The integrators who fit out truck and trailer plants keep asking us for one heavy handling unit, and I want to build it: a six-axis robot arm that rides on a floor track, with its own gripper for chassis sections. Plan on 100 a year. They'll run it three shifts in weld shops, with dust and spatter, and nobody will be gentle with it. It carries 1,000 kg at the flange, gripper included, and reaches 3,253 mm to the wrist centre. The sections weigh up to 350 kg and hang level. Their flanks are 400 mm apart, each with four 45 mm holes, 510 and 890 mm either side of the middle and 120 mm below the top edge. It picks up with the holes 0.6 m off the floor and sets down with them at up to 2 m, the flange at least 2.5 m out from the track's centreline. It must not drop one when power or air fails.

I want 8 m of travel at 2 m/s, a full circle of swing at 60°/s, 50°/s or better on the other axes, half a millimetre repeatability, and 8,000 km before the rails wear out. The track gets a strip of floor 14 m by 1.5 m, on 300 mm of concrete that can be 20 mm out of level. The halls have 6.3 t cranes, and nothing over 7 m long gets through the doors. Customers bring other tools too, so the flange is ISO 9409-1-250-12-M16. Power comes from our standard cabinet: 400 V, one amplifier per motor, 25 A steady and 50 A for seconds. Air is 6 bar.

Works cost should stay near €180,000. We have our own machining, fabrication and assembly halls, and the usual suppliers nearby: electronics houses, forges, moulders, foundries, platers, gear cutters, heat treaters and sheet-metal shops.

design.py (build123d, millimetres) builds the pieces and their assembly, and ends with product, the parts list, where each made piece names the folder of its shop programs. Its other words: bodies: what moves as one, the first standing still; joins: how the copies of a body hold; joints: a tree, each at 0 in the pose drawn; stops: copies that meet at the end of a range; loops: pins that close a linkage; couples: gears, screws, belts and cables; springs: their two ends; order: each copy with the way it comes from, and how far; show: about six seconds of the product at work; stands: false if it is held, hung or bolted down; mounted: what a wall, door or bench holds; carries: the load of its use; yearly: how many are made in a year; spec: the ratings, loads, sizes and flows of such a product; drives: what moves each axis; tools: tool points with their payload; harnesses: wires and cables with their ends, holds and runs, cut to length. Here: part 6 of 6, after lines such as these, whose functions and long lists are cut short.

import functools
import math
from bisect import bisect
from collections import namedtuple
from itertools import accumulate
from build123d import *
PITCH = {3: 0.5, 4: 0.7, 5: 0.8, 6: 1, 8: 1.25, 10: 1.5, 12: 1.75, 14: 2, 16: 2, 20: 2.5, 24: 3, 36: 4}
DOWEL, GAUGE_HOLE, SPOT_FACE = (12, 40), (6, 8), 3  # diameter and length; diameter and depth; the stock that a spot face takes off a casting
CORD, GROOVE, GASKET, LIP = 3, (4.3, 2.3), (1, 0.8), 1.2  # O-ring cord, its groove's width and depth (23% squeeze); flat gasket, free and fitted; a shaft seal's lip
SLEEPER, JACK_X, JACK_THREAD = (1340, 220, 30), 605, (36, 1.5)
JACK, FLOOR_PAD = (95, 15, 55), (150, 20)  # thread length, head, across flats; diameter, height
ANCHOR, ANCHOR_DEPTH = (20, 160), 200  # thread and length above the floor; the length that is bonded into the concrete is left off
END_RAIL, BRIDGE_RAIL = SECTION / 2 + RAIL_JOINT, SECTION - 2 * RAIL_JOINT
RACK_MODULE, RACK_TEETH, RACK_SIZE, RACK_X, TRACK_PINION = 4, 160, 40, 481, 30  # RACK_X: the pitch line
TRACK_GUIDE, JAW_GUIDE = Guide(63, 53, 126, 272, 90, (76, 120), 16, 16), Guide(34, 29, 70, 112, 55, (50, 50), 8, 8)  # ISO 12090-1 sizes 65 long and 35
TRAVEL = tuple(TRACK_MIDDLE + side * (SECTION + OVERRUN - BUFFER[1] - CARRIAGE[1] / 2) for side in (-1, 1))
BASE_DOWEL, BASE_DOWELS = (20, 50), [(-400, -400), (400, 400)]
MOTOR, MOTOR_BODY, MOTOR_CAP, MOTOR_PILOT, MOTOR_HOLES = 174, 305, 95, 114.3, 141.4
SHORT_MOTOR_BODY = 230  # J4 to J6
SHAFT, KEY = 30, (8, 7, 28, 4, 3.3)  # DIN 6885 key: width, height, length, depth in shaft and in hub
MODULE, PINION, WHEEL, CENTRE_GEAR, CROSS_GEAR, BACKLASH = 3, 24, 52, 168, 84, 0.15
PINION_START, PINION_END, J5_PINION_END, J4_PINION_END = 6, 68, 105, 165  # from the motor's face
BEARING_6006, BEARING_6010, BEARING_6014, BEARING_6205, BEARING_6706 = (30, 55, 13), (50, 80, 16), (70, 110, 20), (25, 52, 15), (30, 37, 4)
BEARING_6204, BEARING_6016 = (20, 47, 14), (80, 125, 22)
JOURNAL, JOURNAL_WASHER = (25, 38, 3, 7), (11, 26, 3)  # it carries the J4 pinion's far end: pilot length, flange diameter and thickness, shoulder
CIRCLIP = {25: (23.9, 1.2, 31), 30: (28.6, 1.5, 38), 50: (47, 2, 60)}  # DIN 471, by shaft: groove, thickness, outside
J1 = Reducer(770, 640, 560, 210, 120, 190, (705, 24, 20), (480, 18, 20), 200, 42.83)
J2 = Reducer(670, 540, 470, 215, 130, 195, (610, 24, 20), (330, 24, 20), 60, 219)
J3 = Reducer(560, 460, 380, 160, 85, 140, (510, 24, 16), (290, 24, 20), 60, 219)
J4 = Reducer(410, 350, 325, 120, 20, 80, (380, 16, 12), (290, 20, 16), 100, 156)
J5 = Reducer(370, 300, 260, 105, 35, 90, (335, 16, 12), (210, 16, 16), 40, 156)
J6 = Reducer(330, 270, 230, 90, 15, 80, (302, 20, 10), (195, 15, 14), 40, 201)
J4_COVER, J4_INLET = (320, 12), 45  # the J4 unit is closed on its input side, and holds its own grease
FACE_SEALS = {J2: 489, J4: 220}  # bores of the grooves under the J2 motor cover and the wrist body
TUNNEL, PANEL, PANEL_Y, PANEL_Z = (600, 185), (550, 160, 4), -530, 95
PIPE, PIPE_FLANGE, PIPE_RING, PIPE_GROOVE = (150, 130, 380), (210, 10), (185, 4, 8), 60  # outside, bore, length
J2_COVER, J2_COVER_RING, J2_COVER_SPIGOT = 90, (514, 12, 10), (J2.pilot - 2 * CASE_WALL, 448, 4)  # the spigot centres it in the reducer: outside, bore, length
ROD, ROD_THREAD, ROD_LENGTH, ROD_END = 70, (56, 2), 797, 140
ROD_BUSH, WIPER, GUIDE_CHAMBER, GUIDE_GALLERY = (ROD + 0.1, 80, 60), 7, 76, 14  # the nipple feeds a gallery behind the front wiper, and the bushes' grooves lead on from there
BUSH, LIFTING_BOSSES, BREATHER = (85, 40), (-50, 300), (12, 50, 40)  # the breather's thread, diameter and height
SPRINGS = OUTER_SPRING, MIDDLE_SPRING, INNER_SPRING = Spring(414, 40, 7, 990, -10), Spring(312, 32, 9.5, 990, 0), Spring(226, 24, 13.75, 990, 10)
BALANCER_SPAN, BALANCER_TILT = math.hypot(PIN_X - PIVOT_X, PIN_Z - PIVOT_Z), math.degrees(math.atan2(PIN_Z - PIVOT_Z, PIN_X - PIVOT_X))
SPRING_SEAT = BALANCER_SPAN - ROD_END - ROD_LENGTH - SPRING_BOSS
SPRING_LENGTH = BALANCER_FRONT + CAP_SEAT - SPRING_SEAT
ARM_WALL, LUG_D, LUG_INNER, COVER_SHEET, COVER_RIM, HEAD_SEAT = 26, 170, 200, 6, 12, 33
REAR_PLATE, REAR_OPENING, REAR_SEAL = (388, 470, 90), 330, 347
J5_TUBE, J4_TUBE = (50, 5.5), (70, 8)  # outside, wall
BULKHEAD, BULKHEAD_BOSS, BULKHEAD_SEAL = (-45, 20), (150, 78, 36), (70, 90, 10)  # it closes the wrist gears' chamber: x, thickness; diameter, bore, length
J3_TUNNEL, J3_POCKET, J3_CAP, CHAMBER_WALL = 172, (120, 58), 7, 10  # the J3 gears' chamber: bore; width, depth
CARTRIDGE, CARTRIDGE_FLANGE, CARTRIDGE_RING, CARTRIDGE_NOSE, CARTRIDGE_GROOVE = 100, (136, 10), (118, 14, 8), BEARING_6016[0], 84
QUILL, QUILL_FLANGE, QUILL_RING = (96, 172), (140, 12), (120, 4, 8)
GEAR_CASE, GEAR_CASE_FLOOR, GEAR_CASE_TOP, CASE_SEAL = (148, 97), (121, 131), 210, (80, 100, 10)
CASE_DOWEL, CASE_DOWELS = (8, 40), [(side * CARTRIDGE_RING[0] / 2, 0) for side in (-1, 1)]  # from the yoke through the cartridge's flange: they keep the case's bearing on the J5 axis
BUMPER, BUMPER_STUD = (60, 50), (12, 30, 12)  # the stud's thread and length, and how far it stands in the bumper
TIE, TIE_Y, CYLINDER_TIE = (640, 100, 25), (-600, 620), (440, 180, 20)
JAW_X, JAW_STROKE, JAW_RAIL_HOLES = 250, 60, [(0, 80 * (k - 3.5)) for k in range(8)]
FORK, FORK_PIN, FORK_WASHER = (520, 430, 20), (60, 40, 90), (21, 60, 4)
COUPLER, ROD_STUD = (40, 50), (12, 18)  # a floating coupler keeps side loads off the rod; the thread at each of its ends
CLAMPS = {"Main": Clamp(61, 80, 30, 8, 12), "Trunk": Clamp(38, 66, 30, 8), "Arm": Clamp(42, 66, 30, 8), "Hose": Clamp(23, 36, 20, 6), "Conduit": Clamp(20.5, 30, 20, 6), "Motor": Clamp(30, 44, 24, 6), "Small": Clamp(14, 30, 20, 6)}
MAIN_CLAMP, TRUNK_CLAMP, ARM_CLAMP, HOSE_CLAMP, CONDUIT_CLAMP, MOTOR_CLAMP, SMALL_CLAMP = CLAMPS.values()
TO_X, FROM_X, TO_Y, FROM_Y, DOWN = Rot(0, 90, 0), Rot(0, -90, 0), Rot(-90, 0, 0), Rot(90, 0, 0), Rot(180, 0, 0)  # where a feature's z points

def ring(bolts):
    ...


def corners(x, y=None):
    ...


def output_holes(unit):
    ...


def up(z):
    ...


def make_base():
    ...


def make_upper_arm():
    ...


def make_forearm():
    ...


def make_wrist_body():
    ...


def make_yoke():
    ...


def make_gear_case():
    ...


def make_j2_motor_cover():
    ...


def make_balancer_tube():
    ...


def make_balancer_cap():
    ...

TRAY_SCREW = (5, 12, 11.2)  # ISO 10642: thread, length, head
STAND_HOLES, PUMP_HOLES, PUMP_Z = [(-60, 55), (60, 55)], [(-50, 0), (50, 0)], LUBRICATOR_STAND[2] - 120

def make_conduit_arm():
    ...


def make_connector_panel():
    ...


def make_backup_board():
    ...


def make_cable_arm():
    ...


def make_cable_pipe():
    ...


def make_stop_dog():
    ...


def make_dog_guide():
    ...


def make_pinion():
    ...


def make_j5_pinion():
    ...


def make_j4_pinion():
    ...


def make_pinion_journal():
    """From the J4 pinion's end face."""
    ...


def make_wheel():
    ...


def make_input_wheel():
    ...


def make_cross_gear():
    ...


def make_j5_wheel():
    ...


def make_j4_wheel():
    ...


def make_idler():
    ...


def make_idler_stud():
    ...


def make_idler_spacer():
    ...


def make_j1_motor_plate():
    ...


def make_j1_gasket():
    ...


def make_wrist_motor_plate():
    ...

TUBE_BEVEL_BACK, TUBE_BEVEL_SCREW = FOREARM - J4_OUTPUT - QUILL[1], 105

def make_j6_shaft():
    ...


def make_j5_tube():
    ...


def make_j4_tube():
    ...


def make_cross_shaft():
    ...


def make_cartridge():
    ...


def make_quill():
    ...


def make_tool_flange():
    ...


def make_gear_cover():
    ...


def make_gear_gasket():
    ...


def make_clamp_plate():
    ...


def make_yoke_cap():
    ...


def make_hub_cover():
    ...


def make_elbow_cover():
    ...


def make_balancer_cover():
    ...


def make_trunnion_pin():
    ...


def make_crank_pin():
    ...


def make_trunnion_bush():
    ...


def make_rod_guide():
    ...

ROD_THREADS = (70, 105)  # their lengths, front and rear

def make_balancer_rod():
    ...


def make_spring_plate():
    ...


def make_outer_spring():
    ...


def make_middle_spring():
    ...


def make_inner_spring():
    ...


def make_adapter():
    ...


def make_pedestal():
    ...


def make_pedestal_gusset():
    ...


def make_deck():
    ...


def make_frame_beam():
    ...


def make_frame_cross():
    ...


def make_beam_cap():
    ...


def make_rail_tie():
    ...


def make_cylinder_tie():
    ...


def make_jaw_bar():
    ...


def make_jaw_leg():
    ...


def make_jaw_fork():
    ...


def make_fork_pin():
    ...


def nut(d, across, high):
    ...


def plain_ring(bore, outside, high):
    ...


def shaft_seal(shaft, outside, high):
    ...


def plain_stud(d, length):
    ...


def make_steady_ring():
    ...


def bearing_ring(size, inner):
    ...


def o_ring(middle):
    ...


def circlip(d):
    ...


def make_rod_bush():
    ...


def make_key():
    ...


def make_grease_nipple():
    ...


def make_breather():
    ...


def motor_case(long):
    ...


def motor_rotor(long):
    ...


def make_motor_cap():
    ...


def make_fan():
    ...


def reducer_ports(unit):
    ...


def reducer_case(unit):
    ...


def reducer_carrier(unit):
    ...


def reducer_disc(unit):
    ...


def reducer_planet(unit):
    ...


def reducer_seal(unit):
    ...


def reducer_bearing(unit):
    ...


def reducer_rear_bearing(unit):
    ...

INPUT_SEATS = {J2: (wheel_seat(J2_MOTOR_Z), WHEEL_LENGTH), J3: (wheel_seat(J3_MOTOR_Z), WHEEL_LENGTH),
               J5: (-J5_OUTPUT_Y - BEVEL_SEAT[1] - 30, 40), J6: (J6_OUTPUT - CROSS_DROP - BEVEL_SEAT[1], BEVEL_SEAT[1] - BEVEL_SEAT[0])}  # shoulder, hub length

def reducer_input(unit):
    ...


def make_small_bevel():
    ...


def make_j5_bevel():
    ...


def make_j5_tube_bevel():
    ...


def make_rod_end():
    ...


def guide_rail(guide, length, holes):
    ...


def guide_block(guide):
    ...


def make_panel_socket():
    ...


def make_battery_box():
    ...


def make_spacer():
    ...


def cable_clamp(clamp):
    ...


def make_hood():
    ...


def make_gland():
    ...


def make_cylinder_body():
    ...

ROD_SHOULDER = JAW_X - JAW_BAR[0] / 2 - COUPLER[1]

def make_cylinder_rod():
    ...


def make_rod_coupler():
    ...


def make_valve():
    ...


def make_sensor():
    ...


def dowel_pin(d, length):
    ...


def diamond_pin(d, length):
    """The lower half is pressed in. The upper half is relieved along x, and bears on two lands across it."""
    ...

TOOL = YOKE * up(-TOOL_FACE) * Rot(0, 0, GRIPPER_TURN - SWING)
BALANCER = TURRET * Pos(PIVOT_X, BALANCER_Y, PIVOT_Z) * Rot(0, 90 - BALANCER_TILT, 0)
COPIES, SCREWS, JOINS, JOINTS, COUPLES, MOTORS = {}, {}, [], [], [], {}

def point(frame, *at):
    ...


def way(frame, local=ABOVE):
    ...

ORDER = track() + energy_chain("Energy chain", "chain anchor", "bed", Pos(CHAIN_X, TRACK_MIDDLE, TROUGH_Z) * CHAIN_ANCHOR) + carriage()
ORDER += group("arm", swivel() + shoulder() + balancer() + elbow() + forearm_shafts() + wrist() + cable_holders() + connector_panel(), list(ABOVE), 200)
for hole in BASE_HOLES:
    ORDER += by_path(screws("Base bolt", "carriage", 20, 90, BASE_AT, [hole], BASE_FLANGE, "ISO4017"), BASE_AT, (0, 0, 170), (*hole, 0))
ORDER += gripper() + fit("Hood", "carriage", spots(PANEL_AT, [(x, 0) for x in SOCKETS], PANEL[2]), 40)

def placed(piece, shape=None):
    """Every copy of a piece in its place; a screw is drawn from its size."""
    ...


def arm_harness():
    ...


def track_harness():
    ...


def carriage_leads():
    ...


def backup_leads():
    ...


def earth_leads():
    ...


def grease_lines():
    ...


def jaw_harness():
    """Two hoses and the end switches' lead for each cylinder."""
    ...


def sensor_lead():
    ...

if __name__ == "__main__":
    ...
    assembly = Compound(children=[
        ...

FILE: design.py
        *placed("J1 reducer main bearing", reducer_bearing(J1)),  # J1 reducer main bearing
        *placed("J1 reducer rear bearing", reducer_rear_bearing(J1)),  # J1 reducer rear bearing
        *placed("J1 reducer disc", reducer_disc(J1)),  # J1 reducer disc
        *placed("J1 reducer planet", reducer_planet(J1)),  # J1 reducer planet
        *placed("J1 reducer input", reducer_input(J1)),  # J1 reducer input
        *placed("J1 reducer O-ring", o_ring(J1.pilot + 4 + GROOVE[0])),  # J1 reducer O-ring
        *placed("J1 case screw"),  # J1 case screw
        *placed("Base", make_base()),  # Base
        *placed("Stop dog", make_stop_dog()),  # Stop dog
        *placed("Dog guide", make_dog_guide()),  # Dog guide
        *placed("Guide screw"),  # Guide screw
        *placed("Output screw"),  # Output screw
        *placed("Cable pipe", make_cable_pipe()),  # Cable pipe
        *placed("Pipe O-ring", o_ring(PIPE[0] - GROOVE[1])),  # Pipe O-ring
        *placed("Flange screw"),  # Flange screw
        *placed("Idler", make_idler()),  # Idler
        *placed("Bearing 6006 inner", bearing_ring(BEARING_6006, True)),  # Bearing 6006 inner
        *placed("Bearing 6006 outer", bearing_ring(BEARING_6006, False)),  # Bearing 6006 outer
        *placed("Idler spacer", make_idler_spacer()),  # Idler spacer
        *placed("Idler stud", make_idler_stud()),  # Idler stud
        *placed("Idler shim", plain_ring(SHAFT + 0.1, 38, 3)),  # Idler shim
        *placed("J1 gasket", make_j1_gasket()),  # J1 gasket
        *placed("J1 motor plate", make_j1_motor_plate()),  # J1 motor plate
        *placed("End washer", plain_ring(11, 38, 3)),  # End washer
        *placed("End screw"),  # End screw
        *placed("Plate screw"),  # Plate screw
        *placed("Grease nipple", make_grease_nipple()),  # Grease nipple
        *placed("Pinion", make_pinion()),  # Pinion
        *placed("Fan", make_fan()),  # Fan
        *placed("Fan screw"),  # Fan screw
        *placed("J2 reducer face O-ring", o_ring(FACE_SEALS[J2] + GROOVE[0])),  # J2 reducer face O-ring
        *placed("J2 reducer case", reducer_case(J2)),  # J2 reducer case
        *placed("J2 reducer carrier", reducer_carrier(J2)),  # J2 reducer carrier
        *placed("J2 reducer seal", reducer_seal(J2)),  # J2 reducer seal
        *placed("J2 reducer main bearing", reducer_bearing(J2)),  # J2 reducer main bearing
        *placed("J2 reducer rear bearing", reducer_rear_bearing(J2)),  # J2 reducer rear bearing
        *placed("J2 reducer disc", reducer_disc(J2)),  # J2 reducer disc
        *placed("J2 reducer planet", reducer_planet(J2)),  # J2 reducer planet
        *placed("J2 reducer input", reducer_input(J2)),  # J2 reducer input
        *placed("J2 reducer O-ring", o_ring(J2.pilot + 4 + GROOVE[0])),  # J2 reducer O-ring
        *placed("J2 case screw"),  # J2 case screw
        *placed("Input wheel", make_input_wheel()),  # Input wheel
        *placed("J2 motor cover", make_j2_motor_cover()),  # J2 motor cover
        *placed("J2 cover screw"),  # J2 cover screw
        *placed("Upper arm", make_upper_arm()),  # Upper arm
        *placed("Hub cover", make_hub_cover()),  # Hub cover
        *placed("Balancer cap", make_balancer_cap()),  # Balancer cap
        *placed("Rod guide", make_rod_guide()),  # Rod guide
        *placed("Rod bush", make_rod_bush()),  # Rod bush
        *placed("Rod wiper", shaft_seal(ROD, ROD_BUSH[1], WIPER)),  # Rod wiper
        *placed("Rod guide screw"),  # Rod guide screw
        *placed("Balancer rod", make_balancer_rod()),  # Balancer rod
        *placed("Rod end", make_rod_end()),  # Rod end
        *placed("Inner spring", make_inner_spring()),  # Inner spring
        *placed("Middle spring", make_middle_spring()),  # Middle spring
        *placed("Outer spring", make_outer_spring()),  # Outer spring
        *placed("Spring plate", make_spring_plate()),  # Spring plate
        *placed("Rod nut", nut(ROD_THREAD[0], 85, 56)),  # Rod nut
        *placed("Balancer tube", make_balancer_tube()),  # Balancer tube
        *placed("Cap screw"),  # Cap screw
        *placed("Balancer cover", make_balancer_cover()),  # Balancer cover
        *placed("Rear cover screw"),  # Rear cover screw
        *placed("Breather", make_breather()),  # Breather
        *placed("Trunnion bush", make_trunnion_bush()),  # Trunnion bush
        *placed("Trunnion pin", make_trunnion_pin()),  # Trunnion pin
        *placed("Pin screw"),  # Pin screw
        *placed("Crank pin", make_crank_pin()),  # Crank pin
        *placed("Forearm", make_forearm()),  # Forearm
        *placed("Plug", plain_stud(10, 10)),  # Plug
        *placed("J3 reducer case", reducer_case(J3)),  # J3 reducer case
        *placed("J3 reducer carrier", reducer_carrier(J3)),  # J3 reducer carrier
        *placed("J3 reducer seal", reducer_seal(J3)),  # J3 reducer seal
        *placed("J3 reducer main bearing", reducer_bearing(J3)),  # J3 reducer main bearing
        *placed("J3 reducer rear bearing", reducer_rear_bearing(J3)),  # J3 reducer rear bearing
        *placed("J3 reducer disc", reducer_disc(J3)),  # J3 reducer disc
        *placed("J3 reducer planet", reducer_planet(J3)),  # J3 reducer planet
        *placed("J3 reducer input", reducer_input(J3)),  # J3 reducer input
        *placed("J3 reducer O-ring", o_ring(J3.pilot + 4 + GROOVE[0])),  # J3 reducer O-ring
        *placed("J3 case screw"),  # J3 case screw
        *placed("Bearing 6205 inner", bearing_ring(BEARING_6205, True)),  # Bearing 6205 inner
        *placed("Bearing 6205 outer", bearing_ring(BEARING_6205, False)),  # Bearing 6205 outer
        *placed("Circlip 25", circlip(25)),  # Circlip 25
        *placed("Sealing cap", plain_ring(0, BEARING_6205[1], J3_CAP)),  # Sealing cap
        *placed("Bulkhead seal", shaft_seal(*BULKHEAD_SEAL)),  # Bulkhead seal
        *placed("Elbow cover", make_elbow_cover()),  # Elbow cover
        *placed("J4 tube", make_j4_tube()),  # J4 tube
        *placed("Key", make_key()),  # Key
        *placed("J5 tube", make_j5_tube()),  # J5 tube
        *placed("J6 shaft", make_j6_shaft()),  # J6 shaft
        *placed("Circlip 50", circlip(50)),  # Circlip 50
        *placed("Circlip 30", circlip(30)),  # Circlip 30
        *placed("Bearing 6706 inner", bearing_ring(BEARING_6706, True)),  # Bearing 6706 inner
        *placed("Bearing 6706 outer", bearing_ring(BEARING_6706, False)),  # Bearing 6706 outer
        *placed("Steady ring", make_steady_ring()),  # Steady ring
        *placed("Bearing 6014 inner", bearing_ring(BEARING_6014, True)),  # Bearing 6014 inner
        *placed("Bearing 6014 outer", bearing_ring(BEARING_6014, False)),  # Bearing 6014 outer
        *placed("J4 reducer cover", plain_ring(J4.sun + 20, *J4_COVER)),  # J4 reducer cover
        *placed("J4 reducer input seal", shaft_seal(J4.sun, J4.sun + 20, J4_COVER[1])),  # J4 reducer input seal
        *placed("J4 reducer face O-ring", o_ring(FACE_SEALS[J4] + GROOVE[0])),  # J4 reducer face O-ring
        *placed("J4 reducer case", reducer_case(J4)),  # J4 reducer case
        *placed("J4 reducer carrier", reducer_carrier(J4)),  # J4 reducer carrier
        *placed("J4 reducer seal", reducer_seal(J4)),  # J4 reducer seal
        *placed("J4 reducer main bearing", reducer_bearing(J4)),  # J4 reducer main bearing
        *placed("J4 reducer rear bearing", reducer_rear_bearing(J4)),  # J4 reducer rear bearing
        *placed("J4 reducer disc", reducer_disc(J4)),  # J4 reducer disc
        *placed("J4 reducer planet", reducer_planet(J4)),  # J4 reducer planet
        *placed("J4 reducer input", reducer_input(J4)),  # J4 reducer input
        *placed("J4 reducer O-ring", o_ring(J4.pilot + 4 + GROOVE[0])),  # J4 reducer O-ring
        *placed("Quill", make_quill()),  # Quill
        *placed("J4 wheel", make_j4_wheel()),  # J4 wheel
        *placed("Set screw", plain_stud(8, 12)),  # Set screw
        *placed("Bearing 6010 inner", bearing_ring(BEARING_6010, True)),  # Bearing 6010 inner
        *placed("Bearing 6010 outer", bearing_ring(BEARING_6010, False)),  # Bearing 6010 outer
        *placed("J5 wheel", make_j5_wheel()),  # J5 wheel
        *placed("J5 tube bevel", make_j5_tube_bevel()),  # J5 tube bevel
        *placed("Wheel", make_wheel()),  # Wheel
        *placed("Small bevel", make_small_bevel()),  # Small bevel
        *placed("Wrist case screw"),  # Wrist case screw
        *placed("Wrist motor plate", make_wrist_motor_plate()),  # Wrist motor plate
        *placed("Rear O-ring", o_ring(REAR_SEAL + CORD - 1)),  # Rear O-ring
        *placed("Short motor case", motor_case(SHORT_MOTOR_BODY)),  # Short motor case
        *placed("Short motor stator", plain_ring(100, 160, SHORT_MOTOR_BODY - 125)),  # Short motor stator
        *placed("Short motor bearing", plain_ring(40, 80, 17.5)),  # Short motor bearing
        *placed("Short motor brake", plain_ring(42, 160, 44)),  # Short motor brake
        *placed("Short motor encoder", plain_ring(12.2, 90, 45)),  # Short motor encoder
        *placed("Short motor cap", make_motor_cap()),  # Short motor cap
        *placed("Short motor O-ring", o_ring(120 + GROOVE[0])),  # Short motor O-ring
        *placed("Short motor rotor", motor_rotor(SHORT_MOTOR_BODY)),  # Short motor rotor
        *placed("J4 pinion", make_j4_pinion()),  # J4 pinion
        *placed("Pinion journal", make_pinion_journal()),  # Pinion journal
        *placed("Bearing 6204 inner", bearing_ring(BEARING_6204, True)),  # Bearing 6204 inner
        *placed("Bearing 6204 outer", bearing_ring(BEARING_6204, False)),  # Bearing 6204 outer
        *placed("Journal washer", plain_ring(*JOURNAL_WASHER)),  # Journal washer
        *placed("J4 pinion screw"),  # J4 pinion screw
        *placed("J5 pinion", make_j5_pinion()),  # J5 pinion
        *placed("J5 pinion screw"),  # J5 pinion screw
        *placed("Inner motor screw"),  # Inner motor screw
        *placed("Wrist body", make_wrist_body()),  # Wrist body
        *placed("Wrist bolt"),  # Wrist bolt
        *placed("Cartridge", make_cartridge()),  # Cartridge
        *placed("Cartridge O-ring", o_ring(CARTRIDGE - GROOVE[1])),  # Cartridge O-ring
        *placed("Cross shaft", make_cross_shaft()),  # Cross shaft
        *placed("Cartridge screw"),  # Cartridge screw
        *placed("J5 reducer case", reducer_case(J5)),  # J5 reducer case
        *placed("J5 reducer carrier", reducer_carrier(J5)),  # J5 reducer carrier
        *placed("J5 reducer seal", reducer_seal(J5)),  # J5 reducer seal
        *placed("J5 reducer main bearing", reducer_bearing(J5)),  # J5 reducer main bearing
        *placed("J5 reducer rear bearing", reducer_rear_bearing(J5)),  # J5 reducer rear bearing
        *placed("J5 reducer disc", reducer_disc(J5)),  # J5 reducer disc
        *placed("J5 reducer planet", reducer_planet(J5)),  # J5 reducer planet
        *placed("J5 reducer input", reducer_input(J5)),  # J5 reducer input
        *placed("J5 reducer O-ring", o_ring(J5.pilot + 4 + GROOVE[0])),  # J5 reducer O-ring
        *placed("J5 bevel", make_j5_bevel()),  # J5 bevel
        *placed("J5 case screw"),  # J5 case screw
        *placed("Yoke", make_yoke()),  # Yoke
        *placed("Yoke screw"),  # Yoke screw
        *placed("Yoke cap", make_yoke_cap()),  # Yoke cap
        *placed("Yoke cap screw"),  # Yoke cap screw
        *placed("Gear case", make_gear_case()),  # Gear case
        *placed("Gear case dowel", dowel_pin(*CASE_DOWEL)),  # Gear case dowel
        *placed("Gear case diamond pin", diamond_pin(*CASE_DOWEL)),  # Gear case diamond pin
        *placed("Gear case screw"),  # Gear case screw
        *placed("Gear case seal", shaft_seal(*CASE_SEAL)),  # Gear case seal
        *placed("Bearing 6016 inner", bearing_ring(BEARING_6016, True)),  # Bearing 6016 inner
        *placed("Bearing 6016 outer", bearing_ring(BEARING_6016, False)),  # Bearing 6016 outer
        *placed("Cross gear", make_cross_gear()),  # Cross gear
        *placed("Gear cover", make_gear_cover()),  # Gear cover
        *placed("Clamp plate", make_clamp_plate()),  # Clamp plate
        *placed("Gear gasket", make_gear_gasket()),  # Gear gasket
        *placed("J6 reducer case", reducer_case(J6)),  # J6 reducer case
        *placed("J6 reducer carrier", reducer_carrier(J6)),  # J6 reducer carrier
        *placed("J6 reducer seal", reducer_seal(J6)),  # J6 reducer seal
        *placed("J6 reducer main bearing", reducer_bearing(J6)),  # J6 reducer main bearing

        *placed("J6 reducer rear bearing", reducer_rear_bearing(J6)),  # J6 reducer rear bearing
        *placed("J6 reducer disc", reducer_disc(J6)),  # J6 reducer disc
        *placed("J6 reducer planet", reducer_planet(J6)),  # J6 reducer planet
        *placed("J6 reducer input", reducer_input(J6)),  # J6 reducer input
        *placed("J6 reducer O-ring", o_ring(J6.pilot + 4 + GROOVE[0])),  # J6 reducer O-ring
        *placed("J6 case screw"),  # J6 case screw
        *placed("Tool flange", make_tool_flange()),  # Tool flange
        *placed("Tool flange screw"),  # Tool flange screw
        *placed("Dowel", dowel_pin(*DOWEL)),  # Dowel
        *placed("Diamond pin", diamond_pin(*DOWEL)),  # Diamond pin
        *placed("Cable arm", make_cable_arm()),  # Cable arm
        *placed("Conduit arm", make_conduit_arm()),  # Conduit arm
        *placed("Conduit arm screw"),  # Conduit arm screw
        *placed("Arm clamp", cable_clamp(ARM_CLAMP)),  # Arm clamp
        *placed("Arm clamp screw"),  # Arm clamp screw
        *placed("Trunk clamp", cable_clamp(TRUNK_CLAMP)),  # Trunk clamp
        *placed("Trunk clamp screw"),  # Trunk clamp screw
        *placed("Conduit clamp", cable_clamp(CONDUIT_CLAMP)),  # Conduit clamp
        *placed("Conduit clamp screw"),  # Conduit clamp screw
        *placed("Gland", make_gland()),  # Gland
        *placed("Connector panel", make_connector_panel()),  # Connector panel
        *placed("Panel socket", make_panel_socket()),  # Panel socket
        *placed("Socket screw"),  # Socket screw
        *placed("Spacer", make_spacer()),  # Spacer
        *placed("Backup board", make_backup_board()),  # Backup board
        *placed("Board screw"),  # Board screw
        *placed("Battery box", make_battery_box()),  # Battery box
        *placed("Panel screw"),  # Panel screw
        *placed("Base bolt"),  # Base bolt
        *placed("Deck", make_deck()),  # Deck
        *placed("Frame beam", make_frame_beam()),  # Frame beam
        *placed("Frame cross", make_frame_cross()),  # Frame cross
        *placed("Beam cap", make_beam_cap()),  # Beam cap
        *placed("Rail tie", make_rail_tie()),  # Rail tie
        *placed("Cylinder tie", make_cylinder_tie()),  # Cylinder tie
        *placed("Pedestal", make_pedestal()),  # Pedestal
        *placed("Pedestal gusset", make_pedestal_gusset()),  # Pedestal gusset
        *placed("Adapter", make_adapter()),  # Adapter
        *placed("Jaw rail", guide_rail(JAW_GUIDE, TIE[0], JAW_RAIL_HOLES)),  # Jaw rail
        *placed("Jaw rail screw"),  # Jaw rail screw
        *placed("Jaw block", guide_block(JAW_GUIDE)),  # Jaw block
        *placed("Jaw bar", make_jaw_bar()),  # Jaw bar
        *placed("Jaw leg", make_jaw_leg()),  # Jaw leg
        *placed("Jaw fork", make_jaw_fork()),  # Jaw fork
        *placed("Fork pin", make_fork_pin()),  # Fork pin
        *placed("Fork bolt"),  # Fork bolt
        *placed("Fork washer", plain_ring(*FORK_WASHER)),  # Fork washer
        *placed("Jaw screw"),  # Jaw screw
        *placed("Cylinder body", make_cylinder_body()),  # Cylinder body
        *placed("Cylinder rod", make_cylinder_rod()),  # Cylinder rod
        *placed("Rod coupler", make_rod_coupler()),  # Rod coupler
        *placed("Cylinder screw"),  # Cylinder screw
        *placed("Valve", make_valve()),  # Valve
        *placed("Valve screw"),  # Valve screw
        *placed("Sensor", make_sensor()),  # Sensor
        *placed("Gripper bolt"),  # Gripper bolt
        *placed("Hood", make_hood()),  # Hood
    ])

YELLOW, RED, WHITE, BLACK, DARK = "#f0d818 paint", "#b8302e paint", "#d5d9de paint", "#17171a paint", "#2f3238 paint"
STEEL, GEAR_STEEL, CENTRE = "mild steel S235", "case-hardening steel 16MnCr5", [(0, 0)]
SERVO = "AC servo motor 400 V 7.5 kW, 53 N m at 23 A, 4000 rpm at most, 400 long, with spring brake and absolute encoder"
SHORT_SERVO = "AC servo motor 400 V 5.5 kW, 40 N m at 17 A, 4000 rpm at most, 325 long, with spring brake and absolute encoder"
SERVO_TORQUE, OVERLOAD = {"Motor": 53, "Short motor": 40}, 2  # the amplifiers stop at twice the rated torque, which keys, gears and bolt rings bear
GEARBOX = "rack drive set: ground racks module 4, 40 x 40 x 2011, a 12:1 planetary gearbox with its pinion, and a felt greasing pinion on a hollow axle"
ENERGY_CHAIN = "energy chain 110 x 61 inside, bend radius 130, 62 links, with end brackets"
CONNECTOR = "heavy-duty connector size 10B with modular inserts (40 A 690 V, signal, air): bulkhead socket with locking levers, and plug in a hood with side gland"
AIR_CYLINDER = "pneumatic block cylinder 125 bore, 60 stroke, 6 bar, with two end switches"


def made(folder, material, finish, **more):
    return {"folder": folder, "material": material, "finish": finish, **more}


def bought(name, finish=None, grams=None, thread_list=None, material=None):
    entry = {"bought": name, "finish": finish, "grams": grams, "threads": thread_list, "material": material}
    return {word: value for word, value in entry.items() if value}


def threads(face, points, d, depth, pitch=None, male=False):
    return [{"male": male, "d": d, "pitch": pitch or PITCH[d], "from": point(face, x, y, 0), "to": point(face, x, y, -depth)} for x, y in points]


def reducer_pieces(axis, unit, kilograms):
    name, screw = f"{axis} cycloidal reducer {unit.ratio}:1, {unit.flange} flange, with main bearings", unit.output_ring[2]
    tapped = {"carrier": threads(DOWN, [(x, -y) for x, y in output_holes(unit)], screw, 1.75 * screw) + (threads(DOWN, ring(QUILL_RING), 8, 16) if unit is J4 else []),
              "case": [thread for port in reducer_ports(unit) for thread in threads(port, CENTRE, 10, 14)] + (threads(up(unit.length), ring(J2_COVER_RING), 10, 18) if unit is J2 else []),
              "input": threads(up(sum(INPUT_SEATS[unit]) - 1), CENTRE, 10, 24) if unit in (J2, J5, J6) else []}
    finishes = {"case": BLACK, "carrier": "blackened steel", "main bearing": "steel", "rear bearing": "steel", "disc": "steel", "planet": "steel", "input": "steel"}
    pieces = {f"{axis} reducer {part}": bought(name, finish, round(1000 * kg), tapped.get(part)) for (part, finish), kg in zip(finishes.items(), kilograms)}
    seals = [("seal", unit.output // 3), ("O-ring", unit.pilot // 35)] + ([("face O-ring", FACE_SEALS[unit] // 35)] if unit in FACE_SEALS else [])
    if unit is J4:
        pieces["J4 reducer cover"], seals = bought(name, "steel", 6500), seals + [("input seal", 60)]
    return pieces | {f"{axis} reducer {part}": bought(name, "black rubber", grams, material="rubber NBR") for part, grams in seals}


def servo_drive(joint, motors, ratio, speed, efficiency=0.8, **more):
    kind, number, *_ = MOTORS[motors[0]]
    rated = round(SERVO_TORQUE[kind] * len(motors) * ratio * efficiency)
    return {"joint": joint, "by": [f"{kind} stator-{number}", f"{kind} rotor-{number}"], "rated": rated, "peak": OVERLOAD * rated, "speed": speed, "brake": True, **more}


def bodies():
    members = {"bed": []}
    for piece, copies in COPIES.items():
        for k, (body_name, _) in enumerate(copies, 1):
            members.setdefault(body_name, []).append(f"{piece}-{k}")
    return members


REDUCERS = [("J1", J1, (160, 190, 8.4, 4.3, 37, 8.7, 42)), ("J2", J2, (130, 160, 7.3, 3.6, 26, 11, 4.1)), ("J3", J3, (78, 75, 3.9, 2.2, 14, 5.3, 11)),  # kilograms of case, carrier, bearings, disc, planet, input
            ("J4", J4, (32, 35, 2.1, 1.2, 5.2, 1.3, 5.6)), ("J5", J5, (29, 21, 1.3, 0.86, 3.2, 1.2, 1.6)), ("J6", J6, (24, 14, 0.84, 0.64, 2.1, 0.76, 1.3))]
BEARINGS = [(6006, BEARING_6006, (40, 75)), (6010, BEARING_6010, (95, 165)), (6014, BEARING_6014, (230, 380)), (6016, BEARING_6016, (320, 530)), (6204, BEARING_6204, (35, 70)), (6205, BEARING_6205, (45, 85)), (6706, BEARING_6706, (3, 5))]  # grams of each ring
FIRST_STAGE, PAINTED_OVER = WHEEL / PINION, ("Yoke cap screw", "Cap screw", "Rear cover screw", "Rod guide screw")
ARM_STOPS = {"J1": [("Short stop pin-1", "Stop dog-1")] * 2, "stop dog": [("Stop dog-1", "Dog guide-1")] * 2,
             "J2": [("Upper arm-1", "Bumper-2"), ("Upper arm-1", "Bumper-1")], "J3": [("Stop pin-1", "Bumper-3"), ("Stop pin-2", "Bumper-4")]}
product = {
    "name": "Heavy six-axis robot on a floor track, with a frame gripper",
    "yearly": 100,
    "pieces": {
        "Beam": made("beam", STEEL, WHITE),
        "Sleeper": made("sleeper", STEEL, WHITE, threads=threads(up(SLEEPER[2]), [(-JACK_X, 0), (JACK_X, 0)], JACK_THREAD[0], SLEEPER[2], JACK_THREAD[1])),
        "Cross tube": made("cross_tube", STEEL, WHITE),
        "Tread bearer": made("tread_bearer", STEEL, WHITE),
        "Foot gusset": made("foot_gusset", STEEL, WHITE),
        "First rail seat": made("first_rail_seat", STEEL, WHITE),
        "Middle rail seat": made("middle_rail_seat", STEEL, WHITE),
        "Last rail seat": made("last_rail_seat", STEEL, WHITE),
        "Limit cam": made("limit_cam", STEEL, "zinc steel"),
        "End plate": made("end_plate", STEEL, WHITE),
        "Splice plate": made("splice_plate", STEEL, WHITE),
        "Trough": made("trough", STEEL, "#4a4e5c paint"),
        "Tread cover": made("tread_cover", STEEL, "#4a4e5c paint"),
        "Anchor plate": made("anchor_plate", STEEL, "#4a4e5c paint"),
        "Tray bearer": made("tray_bearer", STEEL, "#4a4e5c paint"),
        "Glide tray": made("glide_tray", STEEL, "#4a4e5c paint"),
        "Carriage plate": made("carriage_plate", STEEL, WHITE),
        "Riser foot": made("riser_foot", STEEL, WHITE),
        "Riser front": made("riser_front", STEEL, WHITE),
        "Riser wall": made("riser_wall", STEEL, WHITE),
        "Riser top": made("riser_top", STEEL, WHITE),
        "Lubricator stand": made("lubricator_stand", STEEL, WHITE),
        "Drive plate": made("drive_plate", STEEL, WHITE),
        "Turret": made("turret", "ductile iron", YELLOW),
        "Base": made("base", "ductile iron", BLACK),
        "Stop pin": made("stop_pin", "alloy steel 42CrMo4", "blackened steel"),
        "Short stop pin": made("short_stop_pin", "alloy steel 42CrMo4", "blackened steel"),
        "Stop dog": made("stop_dog", "structural steel S355", "blackened steel"),
        "Bumper": made("bumper", "aluminium 1050-H14", BLACK),
        "Dog guide": made("dog_guide", "structural steel S355", "blackened steel"),
        "J1 gasket": made("j1_gasket", "rubber NBR", "black rubber"),
        "Cable pipe": made("cable_pipe", "structural steel S355", "steel"),
        "Idler": made("idler", GEAR_STEEL, "steel"),
        "Idler spacer": made("idler_spacer", "steel C45", "steel"),
        "Idler stud": made("idler_stud", "steel C45", "steel"),
        "J1 motor plate": made("j1_motor_plate", STEEL, YELLOW),
        "Pinion": made("pinion", GEAR_STEEL, "steel"),
        "Input wheel": made("input_wheel", GEAR_STEEL, "steel"),
        "J2 motor cover": made("j2_motor_cover", "cast iron", YELLOW),
        "Upper arm": made("upper_arm", "ductile iron", YELLOW),
        "Hub cover": made("hub_cover", STEEL, YELLOW),
        "Balancer cap": made("balancer_cap", "ductile iron", YELLOW),
        "Rod guide": made("rod_guide", "structural steel S355", YELLOW),
        "Balancer rod": made("balancer_rod", "alloy steel 42CrMo4", "chrome"),
        "Inner spring": made("inner_spring", "spring steel", BLACK),
        "Middle spring": made("middle_spring", "spring steel", BLACK),
        "Outer spring": made("outer_spring", "spring steel", BLACK),
        "Spring plate": made("spring_plate", "ductile iron", "cast iron"),
        "Balancer tube": made("balancer_tube", "ductile iron", YELLOW),
        "Balancer cover": made("balancer_cover", STEEL, YELLOW),
        "Trunnion bush": made("trunnion_bush", "phosphor bronze", "bronze"),
        "Trunnion pin": made("trunnion_pin", "alloy steel 42CrMo4", "blackened steel"),
        "Crank pin": made("crank_pin", "alloy steel 42CrMo4", "blackened steel"),
        "Forearm": made("forearm", "ductile iron", YELLOW),
        "Elbow cover": made("elbow_cover", STEEL, YELLOW),
        "J4 tube": made("j4_tube", "alloy steel 42CrMo4", "steel"),
        "J5 tube": made("j5_tube", "alloy steel 42CrMo4", "steel"),
        "J6 shaft": made("j6_shaft", "alloy steel 42CrMo4", "steel"),
        "Quill": made("quill", "steel C45", "steel"),
        "J4 wheel": made("j4_wheel", GEAR_STEEL, "steel"),
        "J5 wheel": made("j5_wheel", GEAR_STEEL, "steel"),
        "Wheel": made("wheel", GEAR_STEEL, "steel"),
        "Wrist motor plate": made("wrist_motor_plate", STEEL, YELLOW),
        "J4 pinion": made("j4_pinion", GEAR_STEEL, "steel"),
        "Pinion journal": made("pinion_journal", "alloy steel 42CrMo4", "steel"),
        "J5 pinion": made("j5_pinion", GEAR_STEEL, "steel"),
        "Wrist body": made("wrist_body", "ductile iron", YELLOW),
        "Cartridge": made("cartridge", "steel C45", "steel"),
        "Cross shaft": made("cross_shaft", "alloy steel 42CrMo4", "steel"),
        "Yoke": made("yoke", "ductile iron", YELLOW),
        "Yoke cap": made("yoke_cap", STEEL, YELLOW),
        "Gear case": made("gear_case", "ductile iron", YELLOW),
        "Cross gear": made("cross_gear", GEAR_STEEL, "steel"),
        "Gear cover": made("gear_cover", STEEL, YELLOW),
        "Clamp plate": made("clamp_plate", STEEL, YELLOW),
        "Gear gasket": made("gear_gasket", "rubber NBR", "black rubber"),
        "Tool flange": made("tool_flange", "alloy steel 42CrMo4", "blackened steel"),
        "Cable arm": made("cable_arm", STEEL, YELLOW),
        "Conduit arm": made("conduit_arm", STEEL, BLACK),
        "Connector panel": made("connector_panel", STEEL, BLACK),
        "Backup board": made("backup_board", "FR4", "green plastic"),
        "Deck": made("deck", STEEL, RED),
        "Frame beam": made("frame_beam", STEEL, RED),
        "Frame cross": made("frame_cross", STEEL, RED),
        "Beam cap": made("beam_cap", STEEL, RED),
        "Rail tie": made("rail_tie", STEEL, RED),
        "Cylinder tie": made("cylinder_tie", STEEL, RED),
        "Pedestal": made("pedestal", STEEL, RED),
        "Pedestal gusset": made("pedestal_gusset", STEEL, RED),
        "Adapter": made("adapter", STEEL, RED),
        "Jaw bar": made("jaw_bar", STEEL, DARK),
        "Jaw leg": made("jaw_leg", STEEL, DARK),
        "Jaw fork": made("jaw_fork", "structural steel S355", DARK),
        "Fork pin": made("fork_pin", "steel C45", "steel"),
        "Jack screw": bought("hollow levelling screw M36x1.5", "zinc steel", 740, threads(up(JACK[0]), CENTRE, JACK_THREAD[0], JACK[0], JACK_THREAD[1], True)),
        "Track rail": bought(f"ball guide rail size 65, {END_RAIL:g} long, ground for a butt joint", "steel", 79000),
        "Bridging rail": bought(f"ball guide rail size 65, {BRIDGE_RAIL:g} long, ground for butt joints and drilled to order", "steel", 82000),
        "Rack": bought(GEARBOX, "blackened steel", 22400),
        "Felt pinion": bought(GEARBOX, "#8a8578 plastic", 40, material="felt"),
        "Felt axle": bought(GEARBOX, "steel", 210, threads(up(12), CENTRE, 10, 12, male=True)),
        "Buffer": bought("hydraulic buffer, 200 stroke, 14.5 kJ, with front flange", "blackened steel", 20000),
        "Limit switch": bought("inductive safety switch 24 V, two channels, 20 mm range, with lead", "#e0b020 plastic", 130),
        "Track block": bought("ball guide block size 65 long, C 253 kN, with top grease port", "steel", 10700, threads(up(TRACK_GUIDE.height), corners(*TRACK_GUIDE.holes), TRACK_GUIDE.screw, 24)),
        "Block O-ring": bought("O-ring ISO 3601 12 x 3", "black rubber", 0.4, material="rubber NBR"),
        "Floor pad": bought("levelling pad 150 for an M20 anchor", "zinc steel", 2700),
        "Wedge": bought("levelling wedge 160 x 250 x 80, 250 kN", DARK, 19000),
        "Tray screw": bought(f"ISO10642 M{TRAY_SCREW[0]}x{TRAY_SCREW[1]}"),
        "Anchor stud": bought(f"bonded anchor stud M{ANCHOR[0]}x{ANCHOR[1] + ANCHOR_DEPTH} grade 8.8, set {ANCHOR_DEPTH} deep", "zinc steel", 335, threads(up(0), CENTRE, *ANCHOR, male=True)),  # the grams above the floor
        "Anchor nut": bought("ISO4032 M20"),
        "Energy chain": bought(ENERGY_CHAIN, "black plastic", 9000),
        "Energy chain upper run": bought(ENERGY_CHAIN, "black plastic", 3000),
        "Grease fitting": bought("push-in fitting M10 for 6 mm grease line", "brass", 14, threads(up(0), CENTRE, 10, 8, male=True)),
        "Lubricator": bought("automatic grease lubricator 2 l with nine metered outlets, 24 V 30 W", "#d9dcde plastic", 6000, threads(TO_Y, PUMP_HOLES, 8, 18)),
        "Gearbox case": bought(GEARBOX, BLACK, 22000),
        "Gearbox adapter": bought(GEARBOX, "aluminium", 5000, threads(up(0), corners(MOTOR_HOLES), 12, 20)),
        "Gearbox output": bought(GEARBOX, "steel", 16000),
        "Gearbox input": bought(GEARBOX, "steel", 4000),
        "Motor case": bought(SERVO, BLACK, 12000),
        "Motor stator": bought(SERVO, "copper", 15000),
        "Motor bearing": bought(SERVO, "steel", 370),
        "Motor brake": bought(SERVO, "blackened steel", 4500),
        "Motor encoder": bought(SERVO, "black plastic", 400),
        "Motor cap": bought(SERVO, "#c8202c plastic", 350),
        "Motor O-ring": bought(SERVO, "black rubber", 3, material="rubber NBR"),
        "Motor rotor": bought(SERVO, "steel", 10000, threads(up(1 - PINION_END) * DOWN, CENTRE, 10, 24)),
        "Junction box": bought("steel terminal box 380 x 210 x 380 IP66 with terminals and glands", "#b4bfce paint", 7500),
        "Air box": bought("air service unit 6 bar in a steel enclosure 400 x 300 x 210", WHITE, 6500),
        "Pipe seal": bought("radial shaft seal DIN 3760 A 150x180x15", "black rubber", 150, material="rubber NBR"),
        "Pipe O-ring": bought("O-ring ISO 3601 144 x 3", "black rubber", 4, material="rubber NBR"),
        "Steady ring": bought("rubber mounting ring for a 6706 bearing", "black rubber", 3, material="rubber NBR"),
        "Bumper stud": bought("ISO4026 M{}x{}".format(*BUMPER_STUD)),
        "Rod bush": bought("bronze bush ISO 4379 70x80x60 with grease grooves", "bronze", 610),
        "Rod wiper": bought("metal-cased rod wiper 70x80x7", "black rubber", 20, material="rubber NBR"),
        "Journal washer": bought("shaft end washer {}x{}x{}".format(*JOURNAL_WASHER), "steel", 10),
        "Sealing cap": bought("sealing cap 52x7", "black rubber", 25, material="rubber NBR"),
        "Bulkhead seal": bought("radial shaft seal DIN 3760 A 70x90x10", "black rubber", 40, material="rubber NBR"),
        "Idler shim": bought("support washer 30x38x3", "steel", 10),
        "End washer": bought("shaft end washer 11x38x3", "steel", 25),
        "Grease nipple": bought("grease nipple M10", "zinc steel", 12, threads(up(0), CENTRE, 10, 8, male=True)),
        "Fan": bought("ducted motor cooling fan 24 V 17 W", DARK, 1800),
        "Rod end": bought("rod end ISO 6982 with spherical plain bearing 70 and grease nipple, clamped thread M56x2", YELLOW, 7500, threads(up(8 - ROD_END) * DOWN, CENTRE, ROD_THREAD[0], ROD_THREADS[0] - 4, ROD_THREAD[1])),
        "Rod nut": bought("self-locking nut M56x2", "steel", 1650, threads(up(56), CENTRE, ROD_THREAD[0], 56, ROD_THREAD[1])),
        "Plug": bought("hexagon socket plug M10", "zinc steel", 5, threads(up(0), CENTRE, 10, 10, male=True)),
        "Key": bought("parallel key DIN 6885 A 8x7x28", "steel", 12),
        "Set screw": bought("ISO4026 M8x12"),
        "J5 tube bevel": bought("hardened mitre gear module 4, 36 teeth, keyed bore 50, with bearing seat", "steel", 2300, threads(Pos(-J5_TUBE[0] / 2 - 15, 0, TUBE_BEVEL_SCREW) * FROM_X, CENTRE, 8, 15)),
        "Small bevel": bought("hardened mitre gear module 4, 22 teeth, keyed bore 30", "steel", 600),
        "Rear O-ring": bought("O-ring ISO 3601 345 x 3", "black rubber", 10, material="rubber NBR"),
        "Short motor case": bought(SHORT_SERVO, BLACK, 10000),
        "Short motor stator": bought(SHORT_SERVO, "copper", 9500),
        "Short motor bearing": bought(SHORT_SERVO, "steel", 370),
        "Short motor brake": bought(SHORT_SERVO, "blackened steel", 4500),
        "Short motor encoder": bought(SHORT_SERVO, "black plastic", 400),
        "Short motor cap": bought(SHORT_SERVO, "#c8202c plastic", 350),
        "Short motor O-ring": bought(SHORT_SERVO, "black rubber", 3, material="rubber NBR"),
        "Short motor rotor": bought(SHORT_SERVO, "steel", 6500, threads(up(1 - PINION_END) * DOWN, CENTRE, 10, 24)),
        "Cartridge O-ring": bought("O-ring ISO 3601 94 x 3", "black rubber", 3, material="rubber NBR"),
        "J5 bevel": bought("hardened mitre gear module 4, 36 teeth, keyed bore 30", "steel", 2300),
        "Gear case seal": bought("radial shaft seal DIN 3760 A 80x100x10", "black rubber", 45, material="rubber NBR"),
        "Dowel": bought(f"ISO2338 {DOWEL[0]}x{DOWEL[1]}"),
        "Gear case dowel": bought(f"ISO2338 {CASE_DOWEL[0]}x{CASE_DOWEL[1]}"),
        "Diamond pin": bought(f"diamond locating pin {DOWEL[0]}x{DOWEL[1]}, hardened and ground", "steel", 26),
        "Gear case diamond pin": bought(f"diamond locating pin {CASE_DOWEL[0]}x{CASE_DOWEL[1]}, hardened and ground", "steel", 12),
        "Base dowel": bought(f"ISO2338 {BASE_DOWEL[0]}x{BASE_DOWEL[1]}"),
        "Gland": bought(f"split flanged cable gland, {ARM_CLAMP.bore} mm", "black plastic", 130),
        "Panel socket": bought(CONNECTOR, "aluminium", 220),
        "Spacer": bought("hexagon spacer M3x10 male-female", "brass", 2, threads(up(10), CENTRE, 3, 6) + threads(up(0), CENTRE, 3, PANEL[2], male=True)),
        "Battery box": bought("battery box with four 1.5 V D cells and leads", "black plastic", 750),
        "Jaw rail": bought("ball guide rail size 35, 640 long", "steel", 4000),
        "Jaw block": bought("ball guide block size 35", "steel", 1450, threads(up(JAW_GUIDE.height), corners(*JAW_GUIDE.holes), 8, 12)),
        "Cylinder body": bought(AIR_CYLINDER, "aluminium", 7300),
        "Cylinder rod": bought(AIR_CYLINDER, "chrome", 2000, threads(up(ROD_SHOULDER + ROD_STUD[1]), CENTRE, *ROD_STUD, male=True)),
        "Rod coupler": bought("self-aligning rod coupler M12, 10 kN, 1.5 mm and 4 degrees of float", "zinc steel", 380,
                              threads(up(COUPLER[1] + ROD_STUD[1]), CENTRE, *ROD_STUD, male=True) + threads(DOWN, CENTRE, ROD_STUD[0], ROD_STUD[1] + 3)),
        "Valve": bought("IO-Link valve terminal 24 V 3 W: a closed-centre 5/3 valve, piloted check valves and five switch inputs", "aluminium", 1300),
        "Hood": bought(CONNECTOR, "#8d9299 paint", 320),
        "Sensor": bought("laser distance sensor 24 V 2 W with a switching output, in a guard housing with bracket", DARK, 4200),
        "Breather": bought("breather filter M12", "aluminium", 120, threads(up(0), CENTRE, BREATHER[0], COVER_SHEET, male=True)),
        "Fork washer": bought("large washer {}x{}x{}".format(*FORK_WASHER), "zinc steel", 78),
        **{f"Bearing {number} {which}": bought("ball bearing {}-2RS C3 {}x{}x{}".format(number, *size), "steel", grams) for number, size, masses in BEARINGS for which, grams in zip(("inner", "outer"), masses)},
        **{f"{kind} clamp": bought(f"cable clamp DIN 3015 with rubber insert, {clamp.bore:g} mm", "black plastic", grams) for (kind, clamp), grams in zip(CLAMPS.items(), (150, 110, 115, 40, 32, 60, 30))},
        **{f"Circlip {d}": bought(f"circlip DIN 471 {d}x{CIRCLIP[d][1]}", "blackened steel", grams, material="spring steel") for d, grams in ((25, 2), (30, 3.5), (50, 10))},
        **{piece: entry for axis, unit, kilograms in REDUCERS for piece, entry in reducer_pieces(axis, unit, kilograms).items()},
        **{piece: bought(f"{standard} M{d}x{length}", YELLOW if piece in PAINTED_OVER else "blackened steel" if standard == "ISO4762" else "zinc steel") for piece, (standard, d, length) in SCREWS.items()},
    },
    "bodies": bodies(),
    "joins": JOINS,
    "joints": JOINTS,
    "couples": COUPLES,
    "loops": [{"between": ["balancer rod", "upper arm"], "at": point(BALANCER, 0, 0, BALANCER_SPAN), "axis": way(BALANCER * TO_Y)}],
    "stops": [{"joint": "track", "at": end, "between": ["Carriage plate-1", buffer]} for end, buffer in zip(TRAVEL, ("Buffer-1", "Buffer-3"))]
    + [{"joint": jaw, "at": end, "between": [f"Cylinder rod-{k}", f"Cylinder body-{k}"]} for k, jaw in ((1, "far jaw"), (2, "near jaw")) for end in (0, JAW_STROKE)]
    + [{"joint": joint["name"], "at": end, "between": list(pair)} for joint in JOINTS for end, pair in zip(joint.get("range", ()), ARM_STOPS.get(joint["name"], ()))],
    "springs": [{"copy": f"{size} spring-1", "from": ["balancer", point(BALANCER, 0, 0, SPRING_SEAT + spring.step + SPRING_LENGTH)], "to": ["balancer rod", point(BALANCER, 0, 0, SPRING_SEAT + spring.step)]}
                for size, spring in zip(("Outer", "Middle", "Inner"), SPRINGS)],
    "drives": [
        servo_drive("track", ["track motor"], 12 * 2000 / (RACK_MODULE * TRACK_PINION), 2000, 0.92),
        servo_drive("J1", ["J1 motor A", "J1 motor B"], CENTRE_GEAR / PINION * J1.ratio, 60),
        servo_drive("J2", ["J2 motor A", "J2 motor B"], FIRST_STAGE * J2.ratio, 50),  # the balancer takes a further 21 kN m
        servo_drive("J3", ["J3 motor A", "J3 motor B"], FIRST_STAGE * J3.ratio, 50),
        servo_drive("J4", ["J4 motor"], FIRST_STAGE * J4.ratio, 70, 0.85),
        servo_drive("J5", ["J5 motor"], FIRST_STAGE * J5.ratio, 70, 0.84, **{"with": "J4"}),
        servo_drive("J6", ["J6 motor"], FIRST_STAGE * WHEEL / CROSS_GEAR * J6.ratio, 85, 0.75, **{"with": "J5"}),  # its motor turns with J4 too
        *[{"joint": jaw, "by": [f"Cylinder body-{k}", f"Cylinder rod-{k}"], "rated": 6200, "peak": 6200, "speed": 60} for k, jaw in ((1, "far jaw"), (2, "near jaw"))],
    ],
    "tools": [{"on": "Tool flange-1", "at": point(TOOL), "payload_kg": 1000}],
    "carries": [{"on": [f"Fork pin-{k + 1}" for k in range(8)], "newtons": 4200}],
    "harnesses": [arm_harness(), track_harness(), *carriage_leads(), *backup_leads(), *earth_leads(), grease_lines(), jaw_harness(), sensor_lead()],
    "order": ORDER,
    "show": [
        {"move": {"far jaw": JAW_STROKE, "near jaw": JAW_STROKE}, "seconds": 1},
        {"move": {"J2": -35, "J3": 10, "J5": 25}, "seconds": 1.2},
        {"move": {"track": 4400, "J1": 45, "J4": 15, "J6": -45}, "seconds": 3.2},
        {"move": {"J2": 0, "J3": 0, "J4": 0, "J5": 0}, "seconds": 1.2},
        {"move": {"far jaw": 0, "near jaw": 0}, "seconds": 1},
    ],
    "stands": False,
    "mounted": [f"{piece}-{k + 1}" for piece in ("Anchor stud", "Floor pad", "Wedge") for k in range(len(COPIES[piece]))],  # bonded into the concrete, or grouted onto it
    "spec": {"grams": 1000 * (5300 + 4300 + 2300 + 520), "volts": 400, "mates": [["Tool flange-1", "PCD 250"]]},
}
